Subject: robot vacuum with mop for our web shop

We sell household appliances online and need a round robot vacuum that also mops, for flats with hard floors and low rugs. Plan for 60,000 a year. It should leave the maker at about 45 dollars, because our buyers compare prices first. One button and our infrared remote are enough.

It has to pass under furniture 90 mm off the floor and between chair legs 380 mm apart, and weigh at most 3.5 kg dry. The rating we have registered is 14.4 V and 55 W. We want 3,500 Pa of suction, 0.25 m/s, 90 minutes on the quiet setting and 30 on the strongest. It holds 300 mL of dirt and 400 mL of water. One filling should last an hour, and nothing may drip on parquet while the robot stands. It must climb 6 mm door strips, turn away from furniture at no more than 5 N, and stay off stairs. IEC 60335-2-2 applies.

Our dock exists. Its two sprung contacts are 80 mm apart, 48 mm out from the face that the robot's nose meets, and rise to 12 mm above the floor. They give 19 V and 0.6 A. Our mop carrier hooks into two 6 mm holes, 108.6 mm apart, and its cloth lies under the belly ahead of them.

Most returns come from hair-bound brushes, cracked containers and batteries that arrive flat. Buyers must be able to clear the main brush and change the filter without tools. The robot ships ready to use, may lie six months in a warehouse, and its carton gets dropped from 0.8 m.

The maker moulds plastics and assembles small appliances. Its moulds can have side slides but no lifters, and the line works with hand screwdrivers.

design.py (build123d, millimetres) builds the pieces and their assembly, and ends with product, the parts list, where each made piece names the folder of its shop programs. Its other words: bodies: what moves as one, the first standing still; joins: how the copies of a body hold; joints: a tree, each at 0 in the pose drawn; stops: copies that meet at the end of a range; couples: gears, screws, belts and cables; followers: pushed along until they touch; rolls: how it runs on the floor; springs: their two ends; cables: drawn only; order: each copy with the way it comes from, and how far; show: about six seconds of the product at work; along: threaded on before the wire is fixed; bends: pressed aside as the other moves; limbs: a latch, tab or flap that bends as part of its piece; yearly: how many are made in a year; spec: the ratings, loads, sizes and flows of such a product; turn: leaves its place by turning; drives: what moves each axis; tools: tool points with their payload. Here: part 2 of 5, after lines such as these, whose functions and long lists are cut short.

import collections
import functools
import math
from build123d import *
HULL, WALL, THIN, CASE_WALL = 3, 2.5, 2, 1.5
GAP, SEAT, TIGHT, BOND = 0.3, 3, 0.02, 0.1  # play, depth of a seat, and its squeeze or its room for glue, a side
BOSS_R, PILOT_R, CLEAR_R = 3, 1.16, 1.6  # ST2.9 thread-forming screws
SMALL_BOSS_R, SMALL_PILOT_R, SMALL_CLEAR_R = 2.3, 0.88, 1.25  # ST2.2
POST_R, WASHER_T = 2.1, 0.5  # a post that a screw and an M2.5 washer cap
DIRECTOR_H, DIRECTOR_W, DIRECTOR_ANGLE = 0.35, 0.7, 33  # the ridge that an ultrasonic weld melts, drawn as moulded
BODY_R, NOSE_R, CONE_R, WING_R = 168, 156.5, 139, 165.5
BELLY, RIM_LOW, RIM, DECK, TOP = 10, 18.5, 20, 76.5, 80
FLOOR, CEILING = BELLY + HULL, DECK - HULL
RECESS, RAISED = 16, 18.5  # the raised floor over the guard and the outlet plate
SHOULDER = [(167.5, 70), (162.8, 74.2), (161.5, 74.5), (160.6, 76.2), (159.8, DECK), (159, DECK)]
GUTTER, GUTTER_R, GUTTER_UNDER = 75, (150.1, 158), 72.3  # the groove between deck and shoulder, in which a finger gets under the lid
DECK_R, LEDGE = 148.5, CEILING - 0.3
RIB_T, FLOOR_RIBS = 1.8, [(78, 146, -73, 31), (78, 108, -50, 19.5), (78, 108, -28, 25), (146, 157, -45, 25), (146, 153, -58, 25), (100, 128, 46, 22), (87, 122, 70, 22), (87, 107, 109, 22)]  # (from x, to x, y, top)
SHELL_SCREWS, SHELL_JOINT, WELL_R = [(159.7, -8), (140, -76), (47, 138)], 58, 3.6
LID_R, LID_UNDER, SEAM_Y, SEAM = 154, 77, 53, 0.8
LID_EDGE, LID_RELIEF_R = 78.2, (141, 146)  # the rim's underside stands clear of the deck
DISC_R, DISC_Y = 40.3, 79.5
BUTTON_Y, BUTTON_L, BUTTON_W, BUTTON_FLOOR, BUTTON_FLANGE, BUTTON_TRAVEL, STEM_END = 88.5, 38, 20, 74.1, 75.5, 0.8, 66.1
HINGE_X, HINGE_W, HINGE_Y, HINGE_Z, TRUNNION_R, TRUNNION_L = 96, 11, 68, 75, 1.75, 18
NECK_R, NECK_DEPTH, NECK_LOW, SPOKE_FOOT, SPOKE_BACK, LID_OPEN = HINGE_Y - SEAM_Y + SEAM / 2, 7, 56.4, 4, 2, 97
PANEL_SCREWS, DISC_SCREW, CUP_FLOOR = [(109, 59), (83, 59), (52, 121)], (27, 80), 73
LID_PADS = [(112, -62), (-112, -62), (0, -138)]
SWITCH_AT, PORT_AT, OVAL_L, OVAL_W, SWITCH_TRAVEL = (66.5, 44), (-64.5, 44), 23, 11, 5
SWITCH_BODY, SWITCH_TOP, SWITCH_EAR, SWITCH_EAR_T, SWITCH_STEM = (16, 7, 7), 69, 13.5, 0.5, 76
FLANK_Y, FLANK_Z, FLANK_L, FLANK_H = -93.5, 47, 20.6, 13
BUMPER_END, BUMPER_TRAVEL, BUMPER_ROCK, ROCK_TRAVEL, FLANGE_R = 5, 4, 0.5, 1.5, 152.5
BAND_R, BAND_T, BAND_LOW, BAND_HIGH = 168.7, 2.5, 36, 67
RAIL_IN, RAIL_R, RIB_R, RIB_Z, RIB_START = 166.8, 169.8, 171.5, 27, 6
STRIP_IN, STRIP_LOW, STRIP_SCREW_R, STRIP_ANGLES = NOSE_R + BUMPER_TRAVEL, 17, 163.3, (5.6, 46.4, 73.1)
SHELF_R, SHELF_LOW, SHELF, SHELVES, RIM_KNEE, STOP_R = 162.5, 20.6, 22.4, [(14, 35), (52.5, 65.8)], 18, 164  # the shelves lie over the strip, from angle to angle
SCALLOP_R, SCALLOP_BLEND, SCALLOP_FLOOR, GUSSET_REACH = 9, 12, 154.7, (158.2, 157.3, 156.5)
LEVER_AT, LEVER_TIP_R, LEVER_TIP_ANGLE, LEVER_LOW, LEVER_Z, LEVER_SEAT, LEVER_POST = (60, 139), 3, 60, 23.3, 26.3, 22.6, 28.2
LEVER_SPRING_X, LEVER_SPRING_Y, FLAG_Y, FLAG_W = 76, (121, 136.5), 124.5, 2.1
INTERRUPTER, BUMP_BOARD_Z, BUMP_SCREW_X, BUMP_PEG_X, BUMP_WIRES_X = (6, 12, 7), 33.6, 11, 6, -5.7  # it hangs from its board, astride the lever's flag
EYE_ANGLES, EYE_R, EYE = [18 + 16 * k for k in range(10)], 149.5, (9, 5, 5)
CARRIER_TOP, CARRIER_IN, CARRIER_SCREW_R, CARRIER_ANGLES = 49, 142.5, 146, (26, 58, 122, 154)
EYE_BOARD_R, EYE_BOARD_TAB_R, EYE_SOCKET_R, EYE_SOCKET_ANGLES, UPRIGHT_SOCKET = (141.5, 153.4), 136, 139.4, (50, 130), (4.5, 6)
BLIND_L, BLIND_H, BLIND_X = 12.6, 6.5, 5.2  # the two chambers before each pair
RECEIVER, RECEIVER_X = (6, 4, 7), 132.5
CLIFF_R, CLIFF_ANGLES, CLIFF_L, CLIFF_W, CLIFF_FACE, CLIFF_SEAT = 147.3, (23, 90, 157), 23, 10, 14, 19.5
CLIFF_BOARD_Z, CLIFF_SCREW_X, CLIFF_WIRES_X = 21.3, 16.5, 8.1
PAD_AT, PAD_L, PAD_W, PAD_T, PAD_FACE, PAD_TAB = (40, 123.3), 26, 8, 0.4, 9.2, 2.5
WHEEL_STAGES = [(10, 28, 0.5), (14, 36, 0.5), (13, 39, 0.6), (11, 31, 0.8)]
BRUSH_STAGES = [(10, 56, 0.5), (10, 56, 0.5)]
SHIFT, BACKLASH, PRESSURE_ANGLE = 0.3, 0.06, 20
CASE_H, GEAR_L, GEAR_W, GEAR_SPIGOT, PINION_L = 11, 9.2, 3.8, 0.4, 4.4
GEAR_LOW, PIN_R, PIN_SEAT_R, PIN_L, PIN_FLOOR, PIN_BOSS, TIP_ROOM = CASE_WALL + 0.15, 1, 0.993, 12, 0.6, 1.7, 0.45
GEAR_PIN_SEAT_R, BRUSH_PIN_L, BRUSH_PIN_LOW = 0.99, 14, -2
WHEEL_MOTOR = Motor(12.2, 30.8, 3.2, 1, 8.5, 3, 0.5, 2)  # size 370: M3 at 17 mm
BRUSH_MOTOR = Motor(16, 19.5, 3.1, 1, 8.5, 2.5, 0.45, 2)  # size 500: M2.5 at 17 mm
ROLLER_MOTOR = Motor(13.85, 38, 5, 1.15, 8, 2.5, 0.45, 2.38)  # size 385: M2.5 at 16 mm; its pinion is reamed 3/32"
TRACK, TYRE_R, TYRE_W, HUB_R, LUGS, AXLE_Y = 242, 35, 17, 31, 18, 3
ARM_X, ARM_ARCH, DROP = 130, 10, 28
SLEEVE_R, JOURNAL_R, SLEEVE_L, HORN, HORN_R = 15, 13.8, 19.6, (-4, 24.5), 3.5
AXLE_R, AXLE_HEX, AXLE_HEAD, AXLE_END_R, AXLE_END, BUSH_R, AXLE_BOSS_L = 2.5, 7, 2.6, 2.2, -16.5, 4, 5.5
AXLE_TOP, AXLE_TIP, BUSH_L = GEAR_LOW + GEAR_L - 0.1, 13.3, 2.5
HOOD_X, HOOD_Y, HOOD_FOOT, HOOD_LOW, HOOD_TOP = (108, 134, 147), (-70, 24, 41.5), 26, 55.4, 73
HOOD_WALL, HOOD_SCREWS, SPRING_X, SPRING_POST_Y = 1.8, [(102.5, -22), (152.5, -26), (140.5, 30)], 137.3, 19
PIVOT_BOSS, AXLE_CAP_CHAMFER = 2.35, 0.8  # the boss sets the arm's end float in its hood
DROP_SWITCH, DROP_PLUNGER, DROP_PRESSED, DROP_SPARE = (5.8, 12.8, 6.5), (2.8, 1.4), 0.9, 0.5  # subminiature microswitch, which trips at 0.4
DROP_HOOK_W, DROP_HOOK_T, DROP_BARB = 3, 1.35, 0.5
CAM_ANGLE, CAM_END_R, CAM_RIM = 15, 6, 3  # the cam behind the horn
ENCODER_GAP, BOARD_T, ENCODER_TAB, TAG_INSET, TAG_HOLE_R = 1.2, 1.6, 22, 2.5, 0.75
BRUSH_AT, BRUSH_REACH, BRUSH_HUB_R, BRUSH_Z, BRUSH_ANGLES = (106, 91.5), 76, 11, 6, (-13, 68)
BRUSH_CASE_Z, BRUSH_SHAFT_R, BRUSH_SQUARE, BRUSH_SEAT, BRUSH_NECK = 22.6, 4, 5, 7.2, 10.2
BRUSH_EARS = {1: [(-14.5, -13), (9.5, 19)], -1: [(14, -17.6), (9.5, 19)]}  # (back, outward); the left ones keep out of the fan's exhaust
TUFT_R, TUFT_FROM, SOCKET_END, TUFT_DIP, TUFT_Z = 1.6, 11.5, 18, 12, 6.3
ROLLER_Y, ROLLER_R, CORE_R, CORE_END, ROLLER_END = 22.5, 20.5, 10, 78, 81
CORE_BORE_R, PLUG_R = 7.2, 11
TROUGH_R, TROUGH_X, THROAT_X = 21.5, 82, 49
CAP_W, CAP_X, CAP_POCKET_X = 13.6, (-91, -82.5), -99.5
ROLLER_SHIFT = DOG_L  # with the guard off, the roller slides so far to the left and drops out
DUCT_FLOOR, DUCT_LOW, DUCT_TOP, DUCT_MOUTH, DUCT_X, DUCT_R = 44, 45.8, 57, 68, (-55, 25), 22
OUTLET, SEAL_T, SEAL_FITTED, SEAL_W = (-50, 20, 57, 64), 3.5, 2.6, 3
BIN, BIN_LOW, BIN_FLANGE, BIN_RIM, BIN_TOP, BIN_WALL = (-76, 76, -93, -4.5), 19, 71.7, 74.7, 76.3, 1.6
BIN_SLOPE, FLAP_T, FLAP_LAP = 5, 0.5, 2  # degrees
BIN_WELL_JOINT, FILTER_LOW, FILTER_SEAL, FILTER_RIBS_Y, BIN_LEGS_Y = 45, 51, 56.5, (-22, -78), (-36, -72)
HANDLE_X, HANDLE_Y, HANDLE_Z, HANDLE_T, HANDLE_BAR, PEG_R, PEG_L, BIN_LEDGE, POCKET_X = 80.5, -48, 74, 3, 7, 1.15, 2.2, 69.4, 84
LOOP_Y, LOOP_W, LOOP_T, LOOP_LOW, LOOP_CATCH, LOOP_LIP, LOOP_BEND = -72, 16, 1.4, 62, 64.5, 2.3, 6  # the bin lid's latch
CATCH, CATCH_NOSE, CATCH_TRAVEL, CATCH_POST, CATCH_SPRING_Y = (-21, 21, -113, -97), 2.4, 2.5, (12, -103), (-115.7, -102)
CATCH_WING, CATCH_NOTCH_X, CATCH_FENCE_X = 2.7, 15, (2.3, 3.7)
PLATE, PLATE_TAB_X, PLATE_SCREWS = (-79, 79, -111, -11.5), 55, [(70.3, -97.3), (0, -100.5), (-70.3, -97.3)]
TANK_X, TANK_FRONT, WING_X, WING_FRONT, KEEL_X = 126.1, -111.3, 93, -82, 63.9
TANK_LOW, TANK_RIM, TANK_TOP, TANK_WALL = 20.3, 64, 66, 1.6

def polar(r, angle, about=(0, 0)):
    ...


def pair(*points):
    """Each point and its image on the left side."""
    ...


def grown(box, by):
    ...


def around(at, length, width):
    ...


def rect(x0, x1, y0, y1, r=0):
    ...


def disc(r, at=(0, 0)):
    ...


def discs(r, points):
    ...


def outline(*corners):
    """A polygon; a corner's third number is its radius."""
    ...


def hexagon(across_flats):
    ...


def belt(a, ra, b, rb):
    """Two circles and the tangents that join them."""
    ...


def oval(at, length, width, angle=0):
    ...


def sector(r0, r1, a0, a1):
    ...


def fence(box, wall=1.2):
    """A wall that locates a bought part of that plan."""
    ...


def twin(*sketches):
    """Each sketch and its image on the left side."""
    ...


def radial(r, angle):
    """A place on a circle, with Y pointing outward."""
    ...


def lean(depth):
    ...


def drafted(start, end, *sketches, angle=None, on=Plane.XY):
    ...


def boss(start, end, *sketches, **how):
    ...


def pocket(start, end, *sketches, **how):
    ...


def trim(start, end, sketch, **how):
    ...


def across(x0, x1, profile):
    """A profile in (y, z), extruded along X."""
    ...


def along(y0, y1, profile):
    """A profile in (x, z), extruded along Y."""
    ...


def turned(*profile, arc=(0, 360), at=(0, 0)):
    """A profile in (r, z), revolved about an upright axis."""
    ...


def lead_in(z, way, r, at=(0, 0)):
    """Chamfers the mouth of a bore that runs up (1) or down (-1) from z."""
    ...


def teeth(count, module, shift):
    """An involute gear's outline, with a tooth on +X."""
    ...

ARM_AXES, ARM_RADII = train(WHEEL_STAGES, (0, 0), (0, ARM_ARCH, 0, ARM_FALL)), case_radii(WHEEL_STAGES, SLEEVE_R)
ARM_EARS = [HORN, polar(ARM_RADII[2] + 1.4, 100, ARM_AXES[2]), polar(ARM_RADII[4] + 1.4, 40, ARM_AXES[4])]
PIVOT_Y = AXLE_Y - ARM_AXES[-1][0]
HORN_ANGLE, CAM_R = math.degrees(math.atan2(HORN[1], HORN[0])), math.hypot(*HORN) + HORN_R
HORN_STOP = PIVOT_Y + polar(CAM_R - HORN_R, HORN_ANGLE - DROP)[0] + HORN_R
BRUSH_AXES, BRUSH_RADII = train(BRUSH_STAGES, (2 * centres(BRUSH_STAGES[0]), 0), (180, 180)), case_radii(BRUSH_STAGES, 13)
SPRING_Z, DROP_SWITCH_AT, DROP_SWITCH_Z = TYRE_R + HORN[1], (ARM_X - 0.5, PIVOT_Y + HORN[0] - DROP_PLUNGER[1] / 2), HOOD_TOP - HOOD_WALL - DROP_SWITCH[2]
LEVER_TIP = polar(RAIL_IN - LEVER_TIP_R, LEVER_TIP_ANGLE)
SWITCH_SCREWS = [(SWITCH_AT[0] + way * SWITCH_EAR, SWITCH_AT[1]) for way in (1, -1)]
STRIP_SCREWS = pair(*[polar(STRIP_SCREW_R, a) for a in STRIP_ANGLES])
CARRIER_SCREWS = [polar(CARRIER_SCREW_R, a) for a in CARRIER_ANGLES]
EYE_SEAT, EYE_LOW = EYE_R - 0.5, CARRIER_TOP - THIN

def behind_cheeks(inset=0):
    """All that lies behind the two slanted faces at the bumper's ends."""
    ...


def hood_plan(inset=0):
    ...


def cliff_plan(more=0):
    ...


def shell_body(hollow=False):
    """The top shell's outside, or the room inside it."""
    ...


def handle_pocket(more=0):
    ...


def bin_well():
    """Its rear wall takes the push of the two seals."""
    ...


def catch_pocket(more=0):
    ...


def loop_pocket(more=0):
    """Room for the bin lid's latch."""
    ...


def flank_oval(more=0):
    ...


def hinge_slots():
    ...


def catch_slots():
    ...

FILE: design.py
@functools.cache
def make_top_shell():
    root, cups = CEILING + 0.5, pair(*PANEL_SCREWS, DISC_SCREW)
    with BuildPart() as shell:
        add(shell_body())
        add(shell_body(hollow=True), mode=Mode.SUBTRACT)
        pocket(GUTTER_UNDER - 0.5, HOOD_TOP + 0.2, *twin(hood_plan(-0.5) & rect(120, 200, -200, 0)))  # room for the wheel hoods
        # Short front wall with the sensors' windows; the tank's mouth and ribs
        pocket(RIM - 1, CARRIER_TOP, rect(-200, 200, 9, 200))
        pocket(CARRIER_TOP - 1, CARRIER_TOP + 7.5, *[radial(NOSE_R, a) * rect(-5.5, 5.5, -4, 2) for a in (*EYE_ANGLES, 90)])
        boss(root, TANK_TOP + GAP, *twin(*[rect(x, x + 1.5, -170, PLATE[2] + (0 if x < WING_X else 25)) & disc(BODY_R - 1.5) for x in (28, 46, 76, 100)]))
        add(shell_body(), mode=Mode.INTERSECT)
        pocket(RIM - 1, TANK_TOP + GAP, rect(-TANK_X - 0.8, TANK_X + 0.8, -200, -100))
        add(across(-10, 10, outline((-BODY_R, TANK_TOP), (-BODY_R, TANK_TOP + 1.2), (2.6 - BODY_R, TANK_TOP))), mode=Mode.SUBTRACT)  # lead-in for the tank's latch
        # Bin well, with the handle's ledge, the finger recess and the catch's pocket
        boss(root, BIN_WELL_JOINT + GAP, rect(*grown(BIN, 3.4), 6))
        boss(root, BIN_LEDGE - THIN, handle_pocket(WALL), catch_pocket(THIN))
        boss(root, BIN_LEDGE, rect(-19, 19, 0, 19, 5))
        boss(root, LOOP_LOW - 1.5 - THIN, loop_pocket(THIN))
        pocket(DECK, BIN_WELL_JOINT, bin_well())
        pocket(DECK, LOOP_LOW - 1.5, loop_pocket())
        pocket(DECK, BIN_LEDGE, handle_pocket(), catch_pocket())
        pocket(DECK + 0.1, DECK - 1.1, handle_pocket(2.2), angle=62)
        pocket(DECK, BIN_LEDGE + THIN, rect(-17, 17, -6, 17, 4), angle=12)
        pocket(BIN_WELL_JOINT, DUCT_MOUTH + GAP, rect(DUCT_X[0] - 0.7, DUCT_X[1] + 0.7, BIN[3] - 1, BIN[3] + HANDLE_BAR + 5))
        pocket(BIN_LEDGE + 0.1, DUCT_MOUTH, rect(DUCT_X[0] - 0.4, DUCT_X[1] + 0.4, BIN[3] - 1, BIN[3] + HANDLE_BAR + 1))
        pocket(BIN_LEDGE + 0.2, BIN_LEDGE - THIN - 0.2, *catch_slots())
        boss(BIN_LEDGE - 0.1, BIN_LEDGE + 2.9, *twin(rect(*CATCH_FENCE_X, CATCH_SPRING_Y[0] - 0.5, CATCH_SPRING_Y[1] + 0.3)))
        # Ribs under the deck
        boss(root, BIN_LEDGE - 3, sector(138.5, 138.5 + RIB_T, 20, 160), rect(-38, 38, 33, 33 + RIB_T), *twin(rect(POCKET_X + 1, 143, -77, -77 + RIB_T), rect(23, 124.5, -104, -104 + RIB_T)))
        boss(root, BIN_LEDGE, *twin(rect(102, 102 + RIB_T, -76, 38), rect(37, 37 + RIB_T, BIN[3] + HANDLE_BAR + 2, 34), rect(102, 153, 46, 46 + RIB_T) & disc(DECK_R - 1), rect(0, 93, 102, 102 + RIB_T) - rect(-12, 12, 0, 200)))
        # Hinge slots and cradles
        boss(root, HINGE_Z - 3.8, *twin(rect(*around((HINGE_X, HINGE_Y), TRUNNION_L + 5, 8), 1)))
        pocket(DECK + 0.1, HINGE_Z - 4, *hinge_slots())
        cradle = oval((HINGE_Y, HINGE_Z + 2), 2 * TRUNNION_R + 4.2, 2 * TRUNNION_R + 0.2, 90)
        add([across(x - TRUNNION_L / 2 - 0.2, x + TRUNNION_L / 2 + 0.2, cradle) for x in (HINGE_X, -HINGE_X)], mode=Mode.SUBTRACT)
        # Cups of the panel and the disc; seats of the button, the switch and the service cap
        boss(root, CUP_FLOOR - 1.7, *discs(SMALL_BOSS_R + 1.9, cups))
        pocket(DECK, CUP_FLOOR, *discs(SMALL_BOSS_R + 0.15, cups))
        pocket(CUP_FLOOR + 0.1, CUP_FLOOR - 2, *discs(SMALL_CLEAR_R, cups))
        boss(root, BUTTON_FLOOR - THIN, oval((0, BUTTON_Y), BUTTON_L + 7, BUTTON_W + 7, 90))
        pocket(DECK, BUTTON_FLOOR, oval((0, BUTTON_Y), BUTTON_L + 2.6, BUTTON_W + 2.6, 90))
        pocket(BUTTON_FLOOR + 0.1, BUTTON_FLOOR - THIN - 0.1, disc(2.1, (0, BUTTON_Y)))
        boss(root, CEILING - 0.5, oval(SWITCH_AT, OVAL_L + 4, OVAL_W + 3))
        boss(root, SWITCH_TOP, *discs(SMALL_BOSS_R + 0.1, SWITCH_SCREWS))
        pocket(SWITCH_TOP, DECK - 0.9, *discs(SMALL_PILOT_R, SWITCH_SCREWS))
        pocket(DECK, DECK - 2, oval(SWITCH_AT, OVAL_L, OVAL_W))
        pocket(DECK - 1, CEILING - 0.5, rect(*around(SWITCH_AT, SWITCH_TRAVEL + 3.6, 3.6)))
        pocket(DECK, DECK - 0.8, oval(PORT_AT, OVAL_L + 1, OVAL_W))
        pocket(DECK, CEILING - 0.1, oval(PORT_AT, OVAL_L - 3, OVAL_W - 4))
        # Bosses for the chassis and the sensor carrier; flank windows
        boss(CEILING + 0.3, SHELL_JOINT, *discs(BOSS_R, pair(*SHELL_SCREWS[:2])))
        boss(LEDGE - 0.5, SHELL_JOINT, *discs(BOSS_R, pair(SHELL_SCREWS[2])))
        boss(root, LEDGE - 1, *[d & disc(DECK_R - 1) for d in discs(BOSS_R, pair(SHELL_SCREWS[2]))])
        pocket(SHELL_JOINT, CEILING - 2.5, *discs(PILOT_R, pair(*SHELL_SCREWS)))
        boss(root, CARRIER_TOP, *discs(SMALL_BOSS_R - 0.1, CARRIER_SCREWS))
        pocket(CARRIER_TOP, CARRIER_TOP + 9, *discs(SMALL_PILOT_R, CARRIER_SCREWS))
        add(flank_holes(), mode=Mode.SUBTRACT)
    return shell.part

def flank_holes():
    return [drafted(side * 147, side * 126, flank_oval(0.15), on=Plane.YZ)[0] - drafted(RIM, TOP, disc(BODY_R - HULL - 0.7), angle=0)[0] for side in (1, -1)]


def top_plate():
    return turned((0, LID_UNDER), (LID_RELIEF_R[0], LID_UNDER), (LID_RELIEF_R[1], LID_EDGE), (LID_R, LID_EDGE), (LID_R, TOP, 0.9), (0, TOP))


def neck_profile(depth):
    """A hinge's gooseneck, from the lid's front edge round the pivot."""
    y = HINGE_Y - NECK_R
    return Pos(HINGE_Y, HINGE_Z) * sector(NECK_R, NECK_R + depth, 180, 270) + rect(y - depth, y, HINGE_Z, LID_UNDER + 0.5)


@functools.cache
def make_lid():
    low = NECK_LOW
    spoke = outline((HINGE_Y - 1.8, HINGE_Z + 1.8, 1.6), (HINGE_Y - SPOKE_BACK - 0.03, HINGE_Z - 17), (HINGE_Y - 8, HINGE_Z - 15.5), (HINGE_Y - 7.5, low), (HINGE_Y + SPOKE_FOOT - 1.5, low), (HINGE_Y + SPOKE_FOOT, low + THIN),
                    (HINGE_Y + 1.8, HINGE_Z + 1.8, 1.6))
    rib = neck_profile(NECK_DEPTH) + outline((SEAM_Y - 10, LID_UNDER + 0.5), (SEAM_Y - 10, LID_UNDER), (SEAM_Y - 6.5, HINGE_Z - 4.6), (SEAM_Y - 2, HINGE_Z), (SEAM_Y - 2, LID_UNDER + 0.5))
    with BuildPart() as lid:
        add(top_plate())
        pocket(TOP, LID_UNDER, rect(-200, 200, SEAM_Y - SEAM / 2, 200), disc(DISC_R + 0.4, (0, DISC_Y)))
        for x in (HINGE_X, -HINGE_X):
            strip = lambda middle, width: drafted(LID_UNDER + 0.5, low, rect(middle - width / 2, middle + width / 2, 0, 100))[0]
            add(across(x - 8, x + 8, neck_profile(2.4) + spoke) & strip(x, HINGE_W))
            add([across(x - 8, x + 8, rib) & strip(x + k * (HINGE_W - 2.1) / 2, 1.9) for k in (-1, 0, 1)])
            add(across(x - TRUNNION_L / 2, x + TRUNNION_L / 2, disc(TRUNNION_R, (HINGE_Y, HINGE_Z))))
        boss(LID_UNDER, DECK, *discs(2, LID_PADS))
    return lid.part


def screw_posts(points):
    boss(LID_UNDER + 0.1, CUP_FLOOR, *discs(SMALL_BOSS_R, points))
    pocket(CUP_FLOOR, LID_UNDER + 1.4, *discs(SMALL_PILOT_R, points))


@functools.cache
def make_front_panel():
    edge = SEAM_Y + SEAM / 2
    with BuildPart() as panel:
        add(top_plate())
        add(across(-200, 200, outline((-200, 70), (edge, 70), (edge, TOP - 0.4), (edge + 1, TOP + 0.6), (-200, TOP + 0.6))), mode=Mode.SUBTRACT)
        pocket(TOP, LID_UNDER, disc(DISC_R + 0.25, (0, DISC_Y)))
        # The lid's stops, well past upright
        slope = math.tan(math.radians(LID_OPEN - 90))
        stop = HINGE_Z + SPOKE_BACK * math.hypot(1, slope) + (HINGE_Y - edge) * slope
        relief = outline((edge - 1, LID_UNDER - 1), (edge - 1, stop + slope), (edge + 13, LID_UNDER + 0.1), (edge + 13, LID_UNDER - 1))
        add([across(x - HINGE_W / 2 - 0.4, x + HINGE_W / 2 + 0.4, relief) for x in (HINGE_X, -HINGE_X)], mode=Mode.SUBTRACT)
        screw_posts(pair(*PANEL_SCREWS))
        boss(LID_UNDER, HINGE_Z + TRUNNION_R + 0.1, *twin(*[rect(*around((HINGE_X + way * (TRUNNION_L / 2 - 1.4), HINGE_Y), 2.4, 5)) for way in (1, -1)]))
    return panel.part


@functools.cache
def make_disc():
    with BuildPart() as plate:
        add(turned((0, LID_UNDER), (DISC_R, LID_UNDER), (DISC_R, TOP, 0.6), (0, TOP), at=(0, DISC_Y)))
        pocket(TOP, LID_UNDER, oval((0, BUTTON_Y), BUTTON_L + 0.2, BUTTON_W + 0.2, 90))
        screw_posts(pair(DISC_SCREW))
    return plate.part


@functools.cache
def make_button():
    shape = lambda more: oval((0, BUTTON_Y), BUTTON_L + 2 * more, BUTTON_W + 2 * more, 90)
    with BuildPart() as button:
        boss(LID_UNDER, TOP, shape(-0.12), angle=1)
        fillet(button.edges().group_by(Axis.Z)[-1], 0.5)
        boss(BUTTON_FLANGE, LID_UNDER, shape(1))
        pocket(BUTTON_FLANGE, TOP - CASE_WALL, shape(-1.6))
        boss(TOP - 1, STEM_END, disc(2, (0, BUTTON_Y)))
    return button.part


@functools.cache
def make_service_cap():
    with BuildPart() as cap:
        boss(DECK - 0.8, DECK + 0.2, oval(PORT_AT, OVAL_L + 0.6, OVAL_W - 0.4))
        boss(DECK - 0.8, CEILING - 0.5, oval(PORT_AT, OVAL_L - 2.65, OVAL_W - 3.65) - oval(PORT_AT, OVAL_L - 5.3, OVAL_W - 6.3))
    return cap.part


@functools.cache
def make_flank_window():
    """Drawn on the right flank, with Z along the robot's X."""
    wall_r = BODY_R - lean(FLANK_Z - RIM)
    ring = lambda r: drafted(-20, 20, disc(r), angle=0, on=Plane.XZ.offset(-FLANK_Z))[0]
    with BuildPart() as window:
        boss(147, 126, flank_oval(0.03))
        add(ring(wall_r) - ring(wall_r - HULL), mode=Mode.INTERSECT)
        add(drafted(147, RECEIVER_X, rect(*grown(around((FLANK_Y, FLANK_Z), RECEIVER[0], RECEIVER[2]), 1.3)))[0] & ring(wall_r - 1))
        pocket(RECEIVER_X, RECEIVER_X + SEAT, rect(*grown(around((FLANK_Y, FLANK_Z), RECEIVER[0], RECEIVER[2]), -2 * TIGHT)))
    return window.part


# ======== Bumper
def ahead_of_cheeks():
    """The bumper's plan: it ends square outside, and parallel to the cheeks inside."""
    return rect(-190, 190, BUMPER_END, 190) - Pos(0, BUMPER_TRAVEL + 0.05) * behind_cheeks()


@functools.cache
def make_bumper_cap():
    inside = BAND_R - BAND_T - lean(BAND_HIGH - BAND_LOW)
    with BuildPart() as cap:
        add(turned((FLANGE_R, CEILING), (160.4, CEILING), (161.8, 72.3), (163.2, 71.8), (inside - 1.25, 70.2), (inside - 1.15, BAND_HIGH - 1.5), (inside - 0.03, BAND_HIGH - 1.5), (inside - 0.03, BAND_HIGH),
                   (BAND_R + 0.25, BAND_HIGH), *[(r + 1.4, z) for r, z in (*SHOULDER, (GUTTER_R[1], GUTTER))], (FLANGE_R, GUTTER), arc=(0, 180)))
        trim(BAND_HIGH - 2, TOP, ahead_of_cheeks())
    return cap.part


@functools.cache
def make_infrared_band():
    """Each edge carries the energy director of its weld."""
    top = BAND_R - lean(BAND_HIGH - BAND_LOW)
    ridge = lambda r, z, way: [(r - way * DIRECTOR_W / 2, z), (r - way * 0.12, z - way * DIRECTOR_H), (r + way * 0.12, z - way * DIRECTOR_H), (r + way * DIRECTOR_W / 2, z)]
    with BuildPart() as band:
        add(turned((BAND_R - BAND_T, BAND_LOW), *ridge(BAND_R - 0.9, BAND_LOW, 1), (BAND_R, BAND_LOW), (top, BAND_HIGH), *ridge(top - BAND_T / 2, BAND_HIGH, -1), (top - BAND_T, BAND_HIGH), arc=(0, 180)))
        trim(BAND_LOW - 1, TOP, rect(-190, 190, BUMPER_END, 190))
    return band.part


@functools.cache
def make_bumper_rail():
    with BuildPart() as rail:
        add(turned((RAIL_IN + 0.08, RIM), (RAIL_R - 0.3, RIM), (RAIL_R, RIB_Z), (RAIL_R - 0.12, BAND_LOW + 1.3), (BAND_R + 0.03, BAND_LOW + 1.3), (BAND_R + 0.03, BAND_LOW), (RAIL_IN + 0.1, BAND_LOW), (RAIL_IN, RIB_Z), arc=(0, 180)))
        add(turned((RAIL_R - 1, RIB_Z - 4), (RIB_R - 0.1, RIB_Z - 2), (RIB_R, RIB_Z), (RIB_R - 0.1, RIB_Z + 2), (RAIL_R - 1, RIB_Z + 4), arc=(RIB_START, 180 - RIB_START)))
        add(across(-190, 190, outline((0, RIM - 1), (BUMPER_END + 0.1, RIM - 1), (BUMPER_END, RIB_Z), (BUMPER_END + 0.15, BAND_LOW + 3), (0, BAND_LOW + 3))), mode=Mode.SUBTRACT)
        boss(RIB_Z, RIM, *twin(*[belt(polar(STRIP_SCREW_R, a), SMALL_BOSS_R + 0.1, polar(RAIL_IN + 0.6, a), 1) for a in STRIP_ANGLES]))
        pocket(RIM, RIB_Z - 0.9, *discs(SMALL_PILOT_R, STRIP_SCREWS))
        gussets = [radial(0, a) * outline((-3, r), (3, r), (11, STRIP_IN), (13, RAIL_IN + 0.5), (-13, RAIL_IN + 0.5), (-11, STRIP_IN)) for a, r in zip(STRIP_ANGLES, GUSSET_REACH)]
        boss(RIB_Z, RIB_Z - THIN, *twin(*[gusset & Pos(0, 1) * ahead_of_cheeks() for gusset in gussets]))  # they stiffen the bosses and screen the scallops
        boss(RIB_Z, SHELF + 1, rect(-1.2, 1.2, NOSE_R - WALL, RAIL_IN + 1))
    return rail.part


@functools.cache
def make_bumper_strip():
    stops = twin(sector(STRIP_IN, STOP_R, SHELVES[0][0] - 1.2, SHELVES[0][0]))
    with BuildPart() as strip:
        boss(STRIP_LOW, RIM, sector(STRIP_IN, RAIL_R - 0.8, 0, 180) & (rect(-190, 190, BUMPER_END, 190) - Pos(0, BUMPER_TRAVEL + 4) * behind_cheeks()))
        boss(STRIP_LOW, RIM, *discs(3.4, STRIP_SCREWS))
        boss(RIM, SHELF, *stops)
        pocket(STRIP_LOW, STRIP_LOW + 1.6, *discs(2.25, STRIP_SCREWS))
        pocket(STRIP_LOW, RIM, *discs(SMALL_CLEAR_R, STRIP_SCREWS))
    return strip.part


@functools.cache
def make_right_lever():
    x, y = LEVER_SPRING_X, LEVER_SPRING_Y[1]
    with BuildPart() as lever:
        boss(LEVER_Z, LEVER_LOW, belt(LEVER_AT, 3.9, LEVER_TIP, LEVER_TIP_R) + belt(LEVER_AT, 3, (LEVER_AT[0], FLAG_Y), 1.7) + rect(x - 3, x + 3, y, y + 3))
        boss(LEVER_LOW, LEVER_SEAT + 0.05, disc(3.7, LEVER_AT))
        boss(LEVER_Z, LEVER_POST - 0.15, disc(3.7, LEVER_AT))
        boss(LEVER_Z, LEVER_Z + 2.8, rect(x - 3, x + 3, y, y + THIN))
        add(along(y - 2.5, y + 1, disc(1.5, (x, LEVER_Z))))
        boss(LEVER_Z, BUMP_BOARD_Z - 2.5, rect(*around((LEVER_AT[0], FLAG_Y), FLAG_W, 1.4)))
        pocket(LEVER_SEAT, LEVER_POST, disc(POST_R + 0.15, LEVER_AT))
        lead_in(LEVER_SEAT + 0.05, 1, POST_R + 0.15, LEVER_AT)
    return lever.part


def mirrored(piece, plane):
    with BuildPart() as image:
        add(piece)
        mirror(about=plane, mode=Mode.REPLACE)
    return image.part


@functools.cache
def make_left_lever():
    return mirrored(make_right_lever(), Plane.YZ)


@functools.cache
def make_sensor_carrier():
    """It lies over the eye board."""
    eyes = [radial(EYE_SEAT, a) for a in EYE_ANGLES]
    window = rect(*grown(around((0, 0), *EYE[:2]), BOND)) + twin(rect(1.15, 3.3, 0, EYE[1] / 2 + 1.2))
    blinds = [rect(-1.1, 1.1, EYE[1] / 2 + 0.15, BLIND_L - 0.1), *twin(rect(BLIND_X - 1.3, BLIND_X - 0.1, EYE[1] / 2 + 0.15, BLIND_L - 0.1))]
    with BuildPart() as carrier:
        boss(CARRIER_TOP - THIN, CARRIER_TOP, sector(CARRIER_IN, NOSE_R - 0.3, EYE_ANGLES[0] - 3, EYE_ANGLES[-1] + 3), *[eye * rect(-BLIND_X, BLIND_X, 0, BLIND_L) for eye in eyes], angle=2)
        boss(CARRIER_TOP, CARRIER_TOP + BLIND_H, *[eye * blind for eye in eyes for blind in blinds])
        pocket(EYE_LOW, CARRIER_TOP, *[eye * window for eye in eyes], radial(EYE_R + 0.5, 90) * rect(*around((0, 0), RECEIVER[0] + 0.4, RECEIVER[1] + 1.4)))
        pocket(CARRIER_TOP - THIN - 0.2, CARRIER_TOP + 0.2, *discs(SMALL_CLEAR_R, CARRIER_SCREWS), *discs(WELL_R + 1.4, pair(SHELL_SCREWS[2])))
    return carrier.part


def eye_board_plan():
    """An arc, with tabs for its sockets; it passes inside the wells of two shell screws."""
    r0, r1 = EYE_BOARD_R
    tabs = [sector(EYE_BOARD_TAB_R, r1, a - half, a + half) for a, half in (*[(a, 4.5) for a in EYE_SOCKET_ANGLES], (90, 22.5))]
    with BuildSketch() as s:
        add(sector(r0, r1, EYE_ANGLES[0] - 3, EYE_ANGLES[-1] + 3) + tabs)
        fillet(s.vertices().filter_by(lambda v: abs(math.hypot(v.X, v.Y) - r0) < 0.01), 1)
        add([belt((x, y), WELL_R + 1.6, (1.1 * x, 1.1 * y), WELL_R + 1.6) for x, y in pair(SHELL_SCREWS[2])], mode=Mode.SUBTRACT)
    return s.sketch


def cliff_board_plan():
    return oval((0, 0), 2 * CLIFF_SCREW_X + 7, 7)


def bump_board_plan():
    with BuildSketch() as s:
        add(belt((BUMP_WIRES_X - 0.5, 0), 3.2, (BUMP_SCREW_X, 0), 3.2) + rect(*around((0, 0), INTERRUPTER[0] + 1, INTERRUPTER[1] + 0.6)))
        fillet(s.vertices().filter_by(lambda v: abs(v.X) < INTERRUPTER[0]), 1)
        add(disc(PIN_R, (BUMP_PEG_X, 0)), mode=Mode.SUBTRACT)
    return s.sketch


def sensor_board(plan, screws):
    with BuildPart() as board:
        boss(0, BOARD_T, plan)
        pocket(0, BOARD_T, *discs(SMALL_CLEAR_R, screws))
    return board.part


@functools.cache
def make_eye_board():
    return sensor_board(eye_board_plan(), CARRIER_SCREWS)


@functools.cache
def make_cliff_board():
    """It is screwed down on the housing's flange, with its sensor in the housing."""
    return sensor_board(cliff_board_plan(), pair((CLIFF_SCREW_X, 0)))


@functools.cache
def make_bump_board():
    """A screw holds it on its post, and a peg keeps it from turning."""
    return sensor_board(bump_board_plan(), [(BUMP_SCREW_X, 0)])


@functools.cache
def make_cliff_housing():
    with BuildPart() as housing:
        boss(CLIFF_SEAT, CLIFF_SEAT - SEAT, cliff_plan())
        boss(CLIFF_SEAT - SEAT, CLIFF_FACE, cliff_plan(-0.1), angle=2)
        boss(CLIFF_SEAT, CLIFF_BOARD_Z, cliff_plan(1.2) & rect(-20, 20, -CLIFF_W / 2, CLIFF_W / 2), angle=2)
        pocket(CLIFF_BOARD_Z, CLIFF_FACE + 1.3, *twin(rect(EYE[0] / 2 + 1.7, CLIFF_L / 2 - 1.5, -3.5, 3.2, 1)))
        pocket(CLIFF_BOARD_Z, CLIFF_SEAT - 1.2, rect(*grown(around((0, 0), *EYE[:2]), 0.45)), angle=4)
        pocket(CLIFF_SEAT - 1.2, CLIFF_FACE + 1.3, rect(*grown(around((0, 0), *EYE[:2]), BOND)))
    return housing.part


def pad_shape(tabs_bent):
    """A charging pad: a U whose two tabs are bent over the floor after it is pushed in."""
    half, t, top = PAD_L / 2, PAD_T, FLOOR + PAD_T
    with BuildPart() as pad:
        if tabs_bent:
            add(along(-PAD_W / 2, PAD_W / 2, rect(-half, half, PAD_FACE, top, 2 * t) - rect(-half + t, half - t, PAD_FACE + t, FLOOR, t) - rect(-half + 2 * t + PAD_TAB, half - 2 * t - PAD_TAB, BELLY + 1, top + 1)))
        else:
            end = FLOOR - t + math.pi / 2 * 1.5 * t + PAD_TAB
            add(along(-PAD_W / 2, PAD_W / 2, outline((-half, end), (-half, PAD_FACE, 2 * t), (half, PAD_FACE, 2 * t), (half, end), (half - t, end), (half - t, PAD_FACE + t, t), (-half + t, PAD_FACE + t, t), (-half + t, end))))
    return pad.part


@functools.cache
def make_charging_pad():
    return pad_shape(tabs_bent=True)


# ======== Gears and gearcases, each drawn on its floor with the shafts along Z
def lighten(count, module, hub, start, end):
    """Three spoked hollows in a wheel's face."""
    rim = module * (count / 2 - SHIFT - 1.25) - 1.3
    if rim > hub + 2:
        pocket(start, end, *[sector(hub, rim, a + 9, a + 111) for a in (0, 120, 240)])


def gear_bore(start, end):
    pocket(start, end, disc(PIN_R + 0.08), angle=0)
    lead_in(start, 1, PIN_R + 0.08)
    lead_in(end, -1, PIN_R + 0.08)


def cluster_gear(before, after, over_boss=None):
    """The wheel of one stage under the pinion of the next. The end that stands on the pin's boss, "wheel" or "pinion", is hollowed for it."""
    start, end = PIN_BOSS * (over_boss == "wheel"), GEAR_L - PIN_BOSS * (over_boss == "pinion")
    with BuildPart() as gear:
        boss(0, GEAR_SPIGOT, disc(PIN_R + 1))
        boss(GEAR_SPIGOT, GEAR_SPIGOT + GEAR_W, teeth(before[1], before[2], -SHIFT), angle=0)
        boss(GEAR_SPIGOT + GEAR_W, GEAR_L, teeth(after[0], after[2], SHIFT), angle=0)
        lighten(before[1], before[2], PIN_R + (2.5 if start else 2), GEAR_SPIGOT, GEAR_SPIGOT + 2)
        if over_boss:
            pocket(*((0, start) if start else (GEAR_L, end)), disc(PIN_R + 1.25))
        gear_bore(start, end)
    return gear.part


@functools.cache
def pinion_for(motor):
    """It is pressed on to the shaft's knurl."""
    with BuildPart() as pinion:
        boss(0, PINION_L, teeth(WHEEL_STAGES[0][0], WHEEL_STAGES[0][2], SHIFT), angle=0)
        pocket(0, PINION_L, disc(motor.pinion_bore / 2), angle=0)
    return pinion.part


def make_pinion():
    return pinion_for(WHEEL_MOTOR)


def make_roller_pinion():
    return pinion_for(ROLLER_MOTOR)


@functools.cache
def make_first_gear():
    return cluster_gear(*WHEEL_STAGES[0:2], "wheel")


@functools.cache
def make_second_gear():
    return cluster_gear(*WHEEL_STAGES[1:3], "pinion")


@functools.cache
def make_third_gear():
    return cluster_gear(*WHEEL_STAGES[2:4], "wheel")


@functools.cache
def make_axle_gear():
    _, count, module = WHEEL_STAGES[3]
    with BuildPart() as gear:
        boss(GEAR_L - 4.5, GEAR_L, teeth(count, module, -SHIFT), angle=0)
        boss(GEAR_L - 4.5, 0, disc(BUSH_R + 0.1))
        lighten(count, module, AXLE_HEX / 2 + 2.3, GEAR_L, GEAR_L - 2.5)
        pocket(GEAR_L, GEAR_L - AXLE_HEAD - 0.1, hexagon(AXLE_HEX - 2 * TIGHT))
        pocket(0, GEAR_L - AXLE_HEAD, disc(AXLE_R + 0.1))
    return gear.part


def case_plan(axes, radii, inset=0):
    plan = belt(axes[0], radii[0] - inset, axes[1], radii[0] - inset - 4) + disc(radii[1] - inset, axes[1])
    for a, ra, b, rb in zip(axes[1:], radii[1:], axes[2:], radii[2:]):
        plan += belt(a, ra - inset, b, rb - inset) if abs(ra - rb) < 6 else disc(rb - inset, b)
    return plan


def motor_screws(motor, axis=(0, 0), turn=0):
    return [polar(motor.screw_r, turn + way, axis) for way in (90, -90)]


def motor_holes(start, end, motor, axis, turn):
    pocket(start, end, disc(motor.boss_r + 0.05, axis), *discs(motor.thread / 2 + 0.1, motor_screws(motor, axis, turn)))


def pin_seats(mouth, end, points):
    """The tub's bosses, into which the gear pins are pressed."""
    boss(mouth, end - PIN_FLOOR, *discs(PIN_R + 1, points), angle=0)
    pocket(mouth, end, *discs(GEAR_PIN_SEAT_R, points), angle=0)
    for at in points:
        lead_in(mouth, -1, GEAR_PIN_SEAT_R, at)


def pin_guides(end, points):
    """The cover's blind holes, which slip over the pins' free ends; a low boss backs them where the wall is too thin."""
    boss(CASE_H, max(end + 0.45, CASE_H + CASE_WALL), *discs(PIN_R + 1, points))
    pocket(CASE_H, end, *discs(PIN_R + 0.02, points))
    for at in points:
        lead_in(CASE_H, 1, PIN_R + 0.02, at)


def bush_seat(mouth, way, r, length, at=(0, 0)):
    pocket(mouth, mouth + way * length, disc(r - 2 * TIGHT, at), angle=0)
    lead_in(mouth, way, r - 2 * TIGHT, at)


def eared_plan(axes, radii, ears, ear_r):
    plan = case_plan(axes, radii)
    for ear in ears:
        axis = Vector(min(axes, key=lambda a: math.dist(a, ear)))
        plan += belt(ear, ear_r, tuple(Vector(ear) + (axis - Vector(ear)).normalized() * 6)[:2], ear_r + 1.5)
    return plan


def case_tub(axes, radii, ears, ear_r=SMALL_BOSS_R + 0.2):
    boss(0, CASE_H, eared_plan(axes, radii, ears, ear_r))
    pocket(CASE_H, CASE_WALL, case_plan(axes, radii, CASE_WALL))


def case_lid(axes, radii, ears, ear_r=SMALL_BOSS_R + 0.2, screws=()):
    """A flat cover with a rim that centres it in its tub."""
    boss(CASE_H, CASE_H + CASE_WALL, eared_plan(axes, radii, ears, ear_r))
    boss(CASE_H, CASE_H - 1.2, (disc(radii[0] - CASE_WALL - 0.1, axes[0]) - disc(radii[0] - CASE_WALL - 1.2, axes[0])) - disc(radii[1] + 2, axes[1]) - discs(3.3, screws))


# ======== Wheel modules; the arm is drawn with X forward from the pivot and Z outward
def horn_plate():
    return belt(HORN, HORN_R, (-3, SLEEVE_R - 2), 6)


def switch_cam():
    """It holds the drop switch pressed until the wheel hangs 20 mm down."""
    end = HORN_ANGLE + CAM_ANGLE
    return sector(SLEEVE_R - 2, CAM_R, HORN_ANGLE + 0.5, end) + belt(polar(CAM_R - CAM_END_R - 0.02, end), CAM_END_R, polar(SLEEVE_R - 3, end), CAM_END_R + 0.5)


@functools.cache
def make_right_arm():
    axle = ARM_AXES[-1]
    with BuildPart() as arm:
        case_tub(ARM_AXES, ARM_RADII, ARM_EARS[1:])
        boss(0, THIN, horn_plate() + switch_cam() - disc(SLEEVE_R - 1))
        boss(0, -CAM_RIM, (horn_plate() + switch_cam()) & sector(CAM_R - 2.6, CAM_R + 1, HORN_ANGLE - 5, HORN_ANGLE + CAM_ANGLE + 9))  # the cam's rim, under all of the plunger
        boss(THIN, CASE_H, disc(SMALL_BOSS_R + 0.1, HORN))
        # The motor's sleeve, whose end is the inner journal, and the axle's boss
        boss(0.5, -SLEEVE_L, disc(SLEEVE_R - 0.2), angle=1)
        boss(-SLEEVE_L, -SLEEVE_L - SEAT, disc(JOURNAL_R), angle=1)
        pocket(-SLEEVE_L - SEAT, 0, disc(WHEEL_MOTOR.r + 0.5), angle=1)
        boss(0.5, -AXLE_BOSS_L, disc(BUSH_R + 1.8, axle))
        pocket(-AXLE_BOSS_L, CASE_WALL, disc(AXLE_R + 0.7, axle))
        # The axle's bushes lie here and in the cover, each shut in between its shoulder and the wheel or the axle gear
        bush_seat(-AXLE_BOSS_L, 1, BUSH_R, BUSH_L, axle)
        motor_holes(-0.1, CASE_WALL + 0.1, WHEEL_MOTOR, ARM_AXES[0], 0)
        pin_seats(CASE_WALL + PIN_BOSS, PIN_FLOOR, ARM_AXES[1:-1])
        pocket(CASE_H, CASE_WALL, *discs(SMALL_PILOT_R, ARM_EARS))
    return arm.part


@functools.cache
def make_right_arm_cover():
    top = CASE_H + CASE_WALL
    with BuildPart() as cover:
        case_lid(ARM_AXES, ARM_RADII, ARM_EARS[1:])
        boss(CASE_H, top, horn_plate())
        # The axle's cap, whose chamfer leads it through the wheel opening as the arm drops
        boss(top, CASE_H + BUSH_L + 0.8, disc(BUSH_R + 1.8, ARM_AXES[-1]))
        chamfer(cover.edges().group_by(Axis.Z)[-1], AXLE_CAP_CHAMFER)
        boss(top, top + PIVOT_BOSS, disc(3.5))
        boss(CASE_H, CASE_H - 1, disc(3.2))
        pocket(top + PIVOT_BOSS, CASE_H - 1, disc(1.5 - TIGHT / 2), angle=0)
        lead_in(top + PIVOT_BOSS, -1, 1.5 - TIGHT / 2)
        bush_seat(CASE_H, 1, BUSH_R, BUSH_L, ARM_AXES[-1])
        pin_guides(PIN_FLOOR + PIN_L + 0.1, ARM_AXES[1:-1])
        pocket(CASE_H - 0.1, top + 0.1, *discs(SMALL_CLEAR_R, ARM_EARS))
    return cover.part


@functools.cache
def make_left_arm():
    return mirrored(make_right_arm(), Plane.XZ)


@functools.cache
def make_left_arm_cover():
    return mirrored(make_right_arm_cover(), Plane.XZ)


def hood_body(wall=0):
    """A high roof over the tyre and the spring's horn, and a low one over the arm."""
    (_, x1, _), (y0, _, y2), foot = HOOD_X, HOOD_Y, HOOD_FOOT - bool(wall)
    crown = across(100, 160, outline((y0 - 1, foot), (y2 + 0.5 - wall, foot), (y2 - 0.2 - wall, HOOD_TOP - wall, 33 - wall), (y0 - 1, HOOD_TOP - wall)))
    high = hood_plan(wall) - rect(x1 - wall, 200, HORN_STOP + THIN - wall + lean(HOOD_TOP - HOOD_FOOT - 12), 200)
    return (drafted(foot, HOOD_TOP - wall, high)[0] & crown) + drafted(foot, HOOD_LOW - wall, hood_plan(wall) & rect(x1 - 6, 200, -100, HOOD_Y[1]))[0]

@functools.cache
def make_right_hood():
    wall, (x0, x1, x2) = HOOD_WALL, HOOD_X
    with BuildPart() as hood:
        add(hood_body())
        boss(HOOD_FOOT, HOOD_FOOT + WALL, belt(HOOD_SCREWS[0], 3.3, (x0 + 1, HOOD_SCREWS[0][1]), 4.5), belt(HOOD_SCREWS[1], 3.3, (x2 - 1, HOOD_SCREWS[1][1]), 4.5), belt(HOOD_SCREWS[2], 3.3, (x1 + 2, HOOD_Y[1] + 2), 5))
        add(hood_body(wall), mode=Mode.SUBTRACT)
        # Stops of the arm, fences and snap hooks of the drop switch, and the spring's post and slot
        boss(HOOD_TOP - 1, HOOD_LOW - 1, rect(ARM_X - 3, x1 - 1, HORN_STOP - lean(12), HORN_STOP + wall))
        boss(HOOD_LOW - 1, TYRE_R + ARM_RADII[-1] + 0.12, rect(x1 - 1, x2 - 1, AXLE_Y - 1, AXLE_Y + 1))
        boss(HOOD_TOP - wall, HOOD_TOP - wall - SEAT, fence(around(DROP_SWITCH_AT, *DROP_SWITCH[:2])) & rect(*around(DROP_SWITCH_AT, 20, DROP_SWITCH[1] - 2)))
        for way in (1, -1):
            x, end, tip = DROP_SWITCH_AT[0], DROP_SWITCH_AT[1] + way * DROP_SWITCH[1] / 2, DROP_SWITCH_Z - 1.4
            side = outline((end - way * DROP_BARB, HOOD_TOP - 1), (end - way * DROP_BARB, DROP_SWITCH_Z - 0.35), (end + way * 0.3, tip), (end + way * (DROP_HOOK_T - 0.1), tip), (end + way * DROP_HOOK_T, HOOD_TOP - 1))
            add(across(x - 2, x + 2, side) & drafted(HOOD_TOP - 1, tip, rect(*around((x, end), DROP_HOOK_W, 4)))[0])
        add(hook_windows(), mode=Mode.SUBTRACT)
        boss(HOOD_LOW, SPRING_Z + 4.5, disc(SMALL_BOSS_R + 0.1, (SPRING_X, SPRING_POST_Y)))
        pocket(SPRING_Z + 4.5, HOOD_LOW, disc(SMALL_PILOT_R, (SPRING_X, SPRING_POST_Y)))
        pocket(HOOD_TOP + 0.1, HOOD_LOW, spring_slot())
        # Bearings of the arm, screw holes and the switch's cable notch
        add(across(x0 - 1, x0 + 4, journal_slot()), mode=Mode.SUBTRACT)
        add(across(x2 - 4, x2 + 1, disc(1.6, (PIVOT_Y, TYRE_R))), mode=Mode.SUBTRACT)
        pocket(HOOD_FOOT - 0.1, HOOD_FOOT + WALL + 0.1, *discs(CLEAR_R, HOOD_SCREWS))
        pocket(HOOD_TOP + 0.1, HOOD_TOP - 8, switch_notch())
    return hood.part


def spring_slot():
    return rect(SPRING_X - 3.75, SPRING_X + 4.2, PIVOT_Y - 9, HORN_STOP + 4)


def hook_windows():
    """The barbs under the drop switch are formed through the roof."""
    x, y = DROP_SWITCH_AT
    return drafted(HOOD_TOP + 0.1, DROP_SWITCH_Z - 0.03, *[rect(*around((x, y + way * (DROP_SWITCH[1] / 2 - 0.55)), DROP_HOOK_W + 0.4, 1.5)) for way in (1, -1)])


def switch_notch():
    return rect(HOOD_X[0] - 1, HOOD_X[0] + 4, DROP_SWITCH_AT[1] - 2.5, DROP_SWITCH_AT[1] + 2.5)


def journal_slot():
    r = JOURNAL_R + 0.15
    return disc(r, (PIVOT_Y, TYRE_R)) + outline((PIVOT_Y - r, TYRE_R), (PIVOT_Y - r - 0.15, HOOD_FOOT - 1), (PIVOT_Y + r + 0.15, HOOD_FOOT - 1), (PIVOT_Y + r, TYRE_R))


@functools.cache
def make_left_hood():
    return mirrored(make_right_hood(), Plane.YZ)


def rim_profile():
    half = TYRE_W / 2
    return [(HUB_R - 0.1, -half), (HUB_R, 0), (HUB_R - 0.1, half)]


@functools.cache
def make_wheel():
    """A dish that opens toward the arm, whose bearing boss reaches into it."""
    half, hub = TYRE_W / 2, ARM_X - AXLE_BOSS_L - TRACK / 2 - 0.2
    with BuildPart() as wheel:
        add(turned((0, -half), *rim_profile(), (HUB_R - 1.9, half), (HUB_R - 2.1, THIN - half), (5.1, THIN - half), (5, hub), (0, hub)))
        boss(THIN - half - 0.5, hub - 1.8, *[Rot(0, 0, a) * rect(4, HUB_R - 1.5, -0.6, 0.6) for a in range(0, 360, 60)])
        # The knurl's seat, a little tighter in its deeper half
        pocket(hub, (hub - half) / 2, disc(AXLE_END_R - TIGHT), angle=0)
        pocket((hub - half) / 2, -half + 0.8, disc(AXLE_END_R - 2 * TIGHT), angle=0)
        lead_in(hub, -1, AXLE_END_R - TIGHT)
    return wheel.part


def tread(side):
    """The notches of one shoulder row; the two rows are staggered."""
    return [Rot(0, 0, 360 / LUGS * (k + (side < 0) / 2) + 5) * rect(TYRE_R - 1.3, TYRE_R + 2, -2.6, 2.6) for k in range(LUGS)]


def centre_grooves():
    return [Rot(0, 0, 360 / LUGS * k + 5) * rect(TYRE_R - 0.9, TYRE_R + 2, -0.9, 0.9) for k in range(LUGS)]


@functools.cache
def make_tyre():
    half = TYRE_W / 2
    with BuildPart() as tyre:
        add(turned(*rim_profile(), (TYRE_R - 0.25, half, 0.8), (TYRE_R, 0), (TYRE_R - 0.25, -half, 0.8)))
        pocket(half + 0.1, half / 3, *tread(1))
        pocket(-half - 0.1, -half / 3, *tread(-1))
        pocket(half / 3 + 0.1, -half / 3, *centre_grooves())
    return tyre.part


@functools.cache
def make_axle():
    top = AXLE_TOP
    with BuildPart() as axle:
        boss(top, top - AXLE_HEAD, hexagon(AXLE_HEX))
        add(turned((0, AXLE_TIP), (AXLE_R - 0.4, AXLE_TIP), (AXLE_R - 0.02, AXLE_TIP - 0.4), (AXLE_R - 0.02, 0.4 - AXLE_BOSS_L), (AXLE_END_R, -AXLE_BOSS_L - 0.1), (AXLE_END_R, AXLE_END + 0.4), (AXLE_END_R - 0.4, AXLE_END), (0, AXLE_END)))
    return axle.part


def encoder_plan():
    return disc(WHEEL_MOTOR.r) + rect(-9, 9, 0, ENCODER_TAB, 1.5)


@functools.cache
def make_encoder_board():
    with BuildPart() as board:
        boss(0, BOARD_T, encoder_plan() - disc(WHEEL_MOTOR.boss_r + 0.3))
        pocket(0, BOARD_T, *discs(TAG_HOLE_R, pair((WHEEL_MOTOR.r - TAG_INSET, 0))))
    return board.part


# ======== Side brushes; the gearcase is drawn with X toward the motor
def brush_case(ears):
    with BuildPart() as case:
        case_tub(BRUSH_AXES, BRUSH_RADII, ears, BOSS_R + 0.3)
        boss(0.5, BRUSH_NECK + 0.2 - BRUSH_CASE_Z, disc(BRUSH_SHAFT_R + 2))
        pocket(CASE_WALL, BRUSH_NECK - BRUSH_CASE_Z, disc(BRUSH_SHAFT_R + 0.23))
        lead_in(CASE_WALL, -1, BRUSH_SHAFT_R + 0.23)
        pin_seats(CASE_WALL, BRUSH_PIN_LOW, BRUSH_AXES[1:2])
        pocket(CASE_H, -0.1, *discs(CLEAR_R + 0.1, ears))
    return case.part


def brush_cover(ears):
    with BuildPart() as cover:
        case_lid(BRUSH_AXES, BRUSH_RADII, ears, BOSS_R + 0.3, motor_screws(BRUSH_MOTOR, BRUSH_AXES[0]))
        motor_holes(CASE_H - 0.1, CASE_H + CASE_WALL + 0.1, BRUSH_MOTOR, BRUSH_AXES[0], 0)
        pin_guides(BRUSH_PIN_LOW + BRUSH_PIN_L + 0.05, BRUSH_AXES[1:2])
        pocket(CASE_H - 0.1, CASE_H + CASE_WALL + 0.1, *discs(CLEAR_R, ears))
    return cover.part


@functools.cache
def make_right_brush_case():
    return brush_case(BRUSH_EARS[1])


@functools.cache
def make_right_brush_cover():
    return brush_cover(BRUSH_EARS[1])


@functools.cache
def make_left_brush_case():
    return mirrored(brush_case(BRUSH_EARS[-1]), Plane.XZ)


@functools.cache
def make_left_brush_cover():
    return mirrored(brush_cover(BRUSH_EARS[-1]), Plane.XZ)


@functools.cache
def make_brush_cluster():
    return cluster_gear(*BRUSH_STAGES)


@functools.cache
def make_brush_gear():
    """The output wheel with its hollow shaft, which ends in a square: the hub's screw, locked by the thread that it forms, carries no torque."""
    low, (_, count, module) = BRUSH_CASE_Z + GEAR_LOW + GEAR_SPIGOT, BRUSH_STAGES[1]
    with BuildPart() as gear:
        boss(low, low + GEAR_W, teeth(count, module, -SHIFT), angle=0)
        boss(low - GEAR_SPIGOT, low, disc(BRUSH_SHAFT_R + 1.5))
        boss(low, BRUSH_NECK, disc(BRUSH_SHAFT_R + 0.13))
        boss(BRUSH_NECK, BRUSH_SEAT, rect(*around((0, 0), BRUSH_SQUARE, BRUSH_SQUARE), 0.6))
        lighten(count, module, BRUSH_SHAFT_R + 0.5, low + GEAR_W, low + GEAR_W - 2)
        pocket(low + GEAR_W, 18, disc(BRUSH_SHAFT_R - 1.8))
        pocket(BRUSH_SEAT, 16.4, disc(PILOT_R))
    return gear.part


def tuft_height(x):
    """The axis of a hub's socket, which aims at the floor."""
    return TUFT_Z - (x - TUFT_FROM) * math.tan(math.radians(TUFT_DIP))


def along_socket(x0, x1, r):
    return Solid.extrude((Plane.YZ.offset(x0) * disc(r, (0, tuft_height(x0)))).face(), (x1 - x0, 0, tuft_height(x1) - tuft_height(x0)))


@functools.cache
def make_bristle_tuft():
    """A bundle of nylon bristles along X, which fans out. Straight, it would end 7 mm under the floor, which bends it level."""
    root, length = SOCKET_END + 0.3, BRUSH_REACH - SOCKET_END
    strand = lambda spread, short: outline((root, spread / 8 - 0.45), (root + length - short, spread - 0.3), (root + length - short, spread + 0.3), (root, spread / 8 + 0.45))
    layer = lambda spreads: functools.reduce(lambda a, b: a + b, [strand(s, abs(s) / 3 + k % 2) for k, s in enumerate(spreads)])
    with BuildPart() as tuft:
        add(along_socket(TUFT_FROM, SOCKET_END + 1.5, TUFT_R))
        for off, tip, spreads in ((-1.05, 0.05, (-5.2, -3.1, -1, 1.2, 3.3, 5.4)), (-0.4, 0.55, (-6, -4.4, -2.9, -1.5, 0, 1.5, 3, 4.5, 6.1)), (0.25, 1.05, (-4.7, -2.4, 0.2, 2.2, 4.1))):
            start, knee = tuft_height(root) + off, root + 40
            with BuildSketch(mode=Mode.PRIVATE) as bend:
                with BuildLine():
                    sides = [TangentArc((knee, tip + up), (root, start + up), tangent=(-1, 0)) for up in (0, 0.8)]
                    Polyline(sides[0] @ 0, (BRUSH_REACH + 1, tip), (BRUSH_REACH + 1, tip + 0.8), sides[1] @ 0)
                    Line(sides[0] @ 1, sides[1] @ 1)
                make_face()
            add(along(-8, 8, bend.sketch) & drafted(-1, BRUSH_Z + 2, layer(spreads), angle=0)[0])
    return tuft.part


def tuft_places():
    return [Rot(0, 0, a) for a in (0, 120, 240)]


@functools.cache
def make_brush_hub():
    with BuildPart() as hub:
        add(turned((0, BRUSH_Z - 2.8), (BRUSH_HUB_R - 1.8, BRUSH_Z - 2.8), (BRUSH_HUB_R, BRUSH_Z - 0.6), (BRUSH_HUB_R, BRUSH_Z + 2), (BRUSH_HUB_R - 1.8, BRUSH_Z + 2), (BRUSH_HUB_R - 1.8, BRUSH_Z - 0.5),
                   (5.1, BRUSH_Z - 0.5), (5, BRUSH_NECK), (0, BRUSH_NECK)))
        add([place * along_socket(BRUSH_HUB_R - 1.5, SOCKET_END, TUFT_R + 1) for place in tuft_places()])
        add([place * along_socket(TUFT_FROM, SOCKET_END + 1, TUFT_R) for place in tuft_places()], mode=Mode.SUBTRACT)
        pocket(BRUSH_NECK, BRUSH_SEAT, rect(*around((0, 0), BRUSH_SQUARE + 0.1, BRUSH_SQUARE + 0.1), 0.5))
        pocket(BRUSH_Z - 2.8, BRUSH_SEAT - 1.5, disc(3.2))
        pocket(BRUSH_SEAT, BRUSH_SEAT - 1.6, disc(CLEAR_R))
    return hub.part


# ======== Roller, its housing and its guard
def bin_face(z):
    """The bin's front wall leans back toward the bottom, so that it meets its seals only at the end of its way down."""
    return BIN[3] - (BIN_FLANGE - z) * math.tan(math.radians(BIN_SLOPE))


def seal_seat(z, inset=0):
    """A point in (y, z) of the faces that carry the bin's seals."""
    return bin_face(z) + SEAL_FITTED + inset, z


def mouth(window, start, end):
    """A window's passage, from and to so far ahead of the seals' faces."""
    y = seal_seat((window[2] + window[3]) / 2)[0]
    return along(y + start, y + end, rect(*window, 3))


def trough_body(wall=0):
    """A half-round trough with a square throat at the rear of its middle."""
    r, foot = TROUGH_R + wall, RAISED - (not wall)
    arch = (disc(r, (ROLLER_Y, ROLLER_R)) & rect(-50, 60, ROLLER_R, 60)) + rect(ROLLER_Y - r, ROLLER_Y + r, foot, ROLLER_R)
    throat = rect(-THROAT_X + THIN - wall, THROAT_X - THIN + wall, -20, ROLLER_Y)
    slope = across(-60, 60, outline(seal_seat(10, THIN - wall), (40, 10), (40, 50), seal_seat(50, THIN - wall)))
    ends = drafted(foot, 50, rect(-TROUGH_X - wall - lean(24), 200, -50, 100))[0]
    return (across(-100, TROUGH_X + (not wall), arch) & ends) + (drafted(foot, ROLLER_R + r - 0.02, throat)[0] & slope)


def cap_slot(more=0):
    return rect(CAP_POCKET_X - more, -TROUGH_X + 1, ROLLER_Y - CAP_W / 2 - 0.2 - more, ROLLER_Y + CAP_W / 2 + 0.2 + more)


def core_slot(more=0):
    """Room for the roller's core as it slides off the drive dog."""
    return rect(-ROLLER_END - ROLLER_SHIFT - 0.6 - more, -TROUGH_X + 1, ROLLER_Y - PLUG_R - 0.5 - more, ROLLER_Y + PLUG_R + 0.5 + more)


def core_arch(wall=0):
    r, foot = PLUG_R + 0.45 + wall, RAISED - (not wall)
    return across(-100, 0, disc(r, (ROLLER_Y, ROLLER_R)) + rect(ROLLER_Y - r, ROLLER_Y + r, foot - 1, ROLLER_R)) & drafted(foot, 40, core_slot(wall + 0.1))[0]
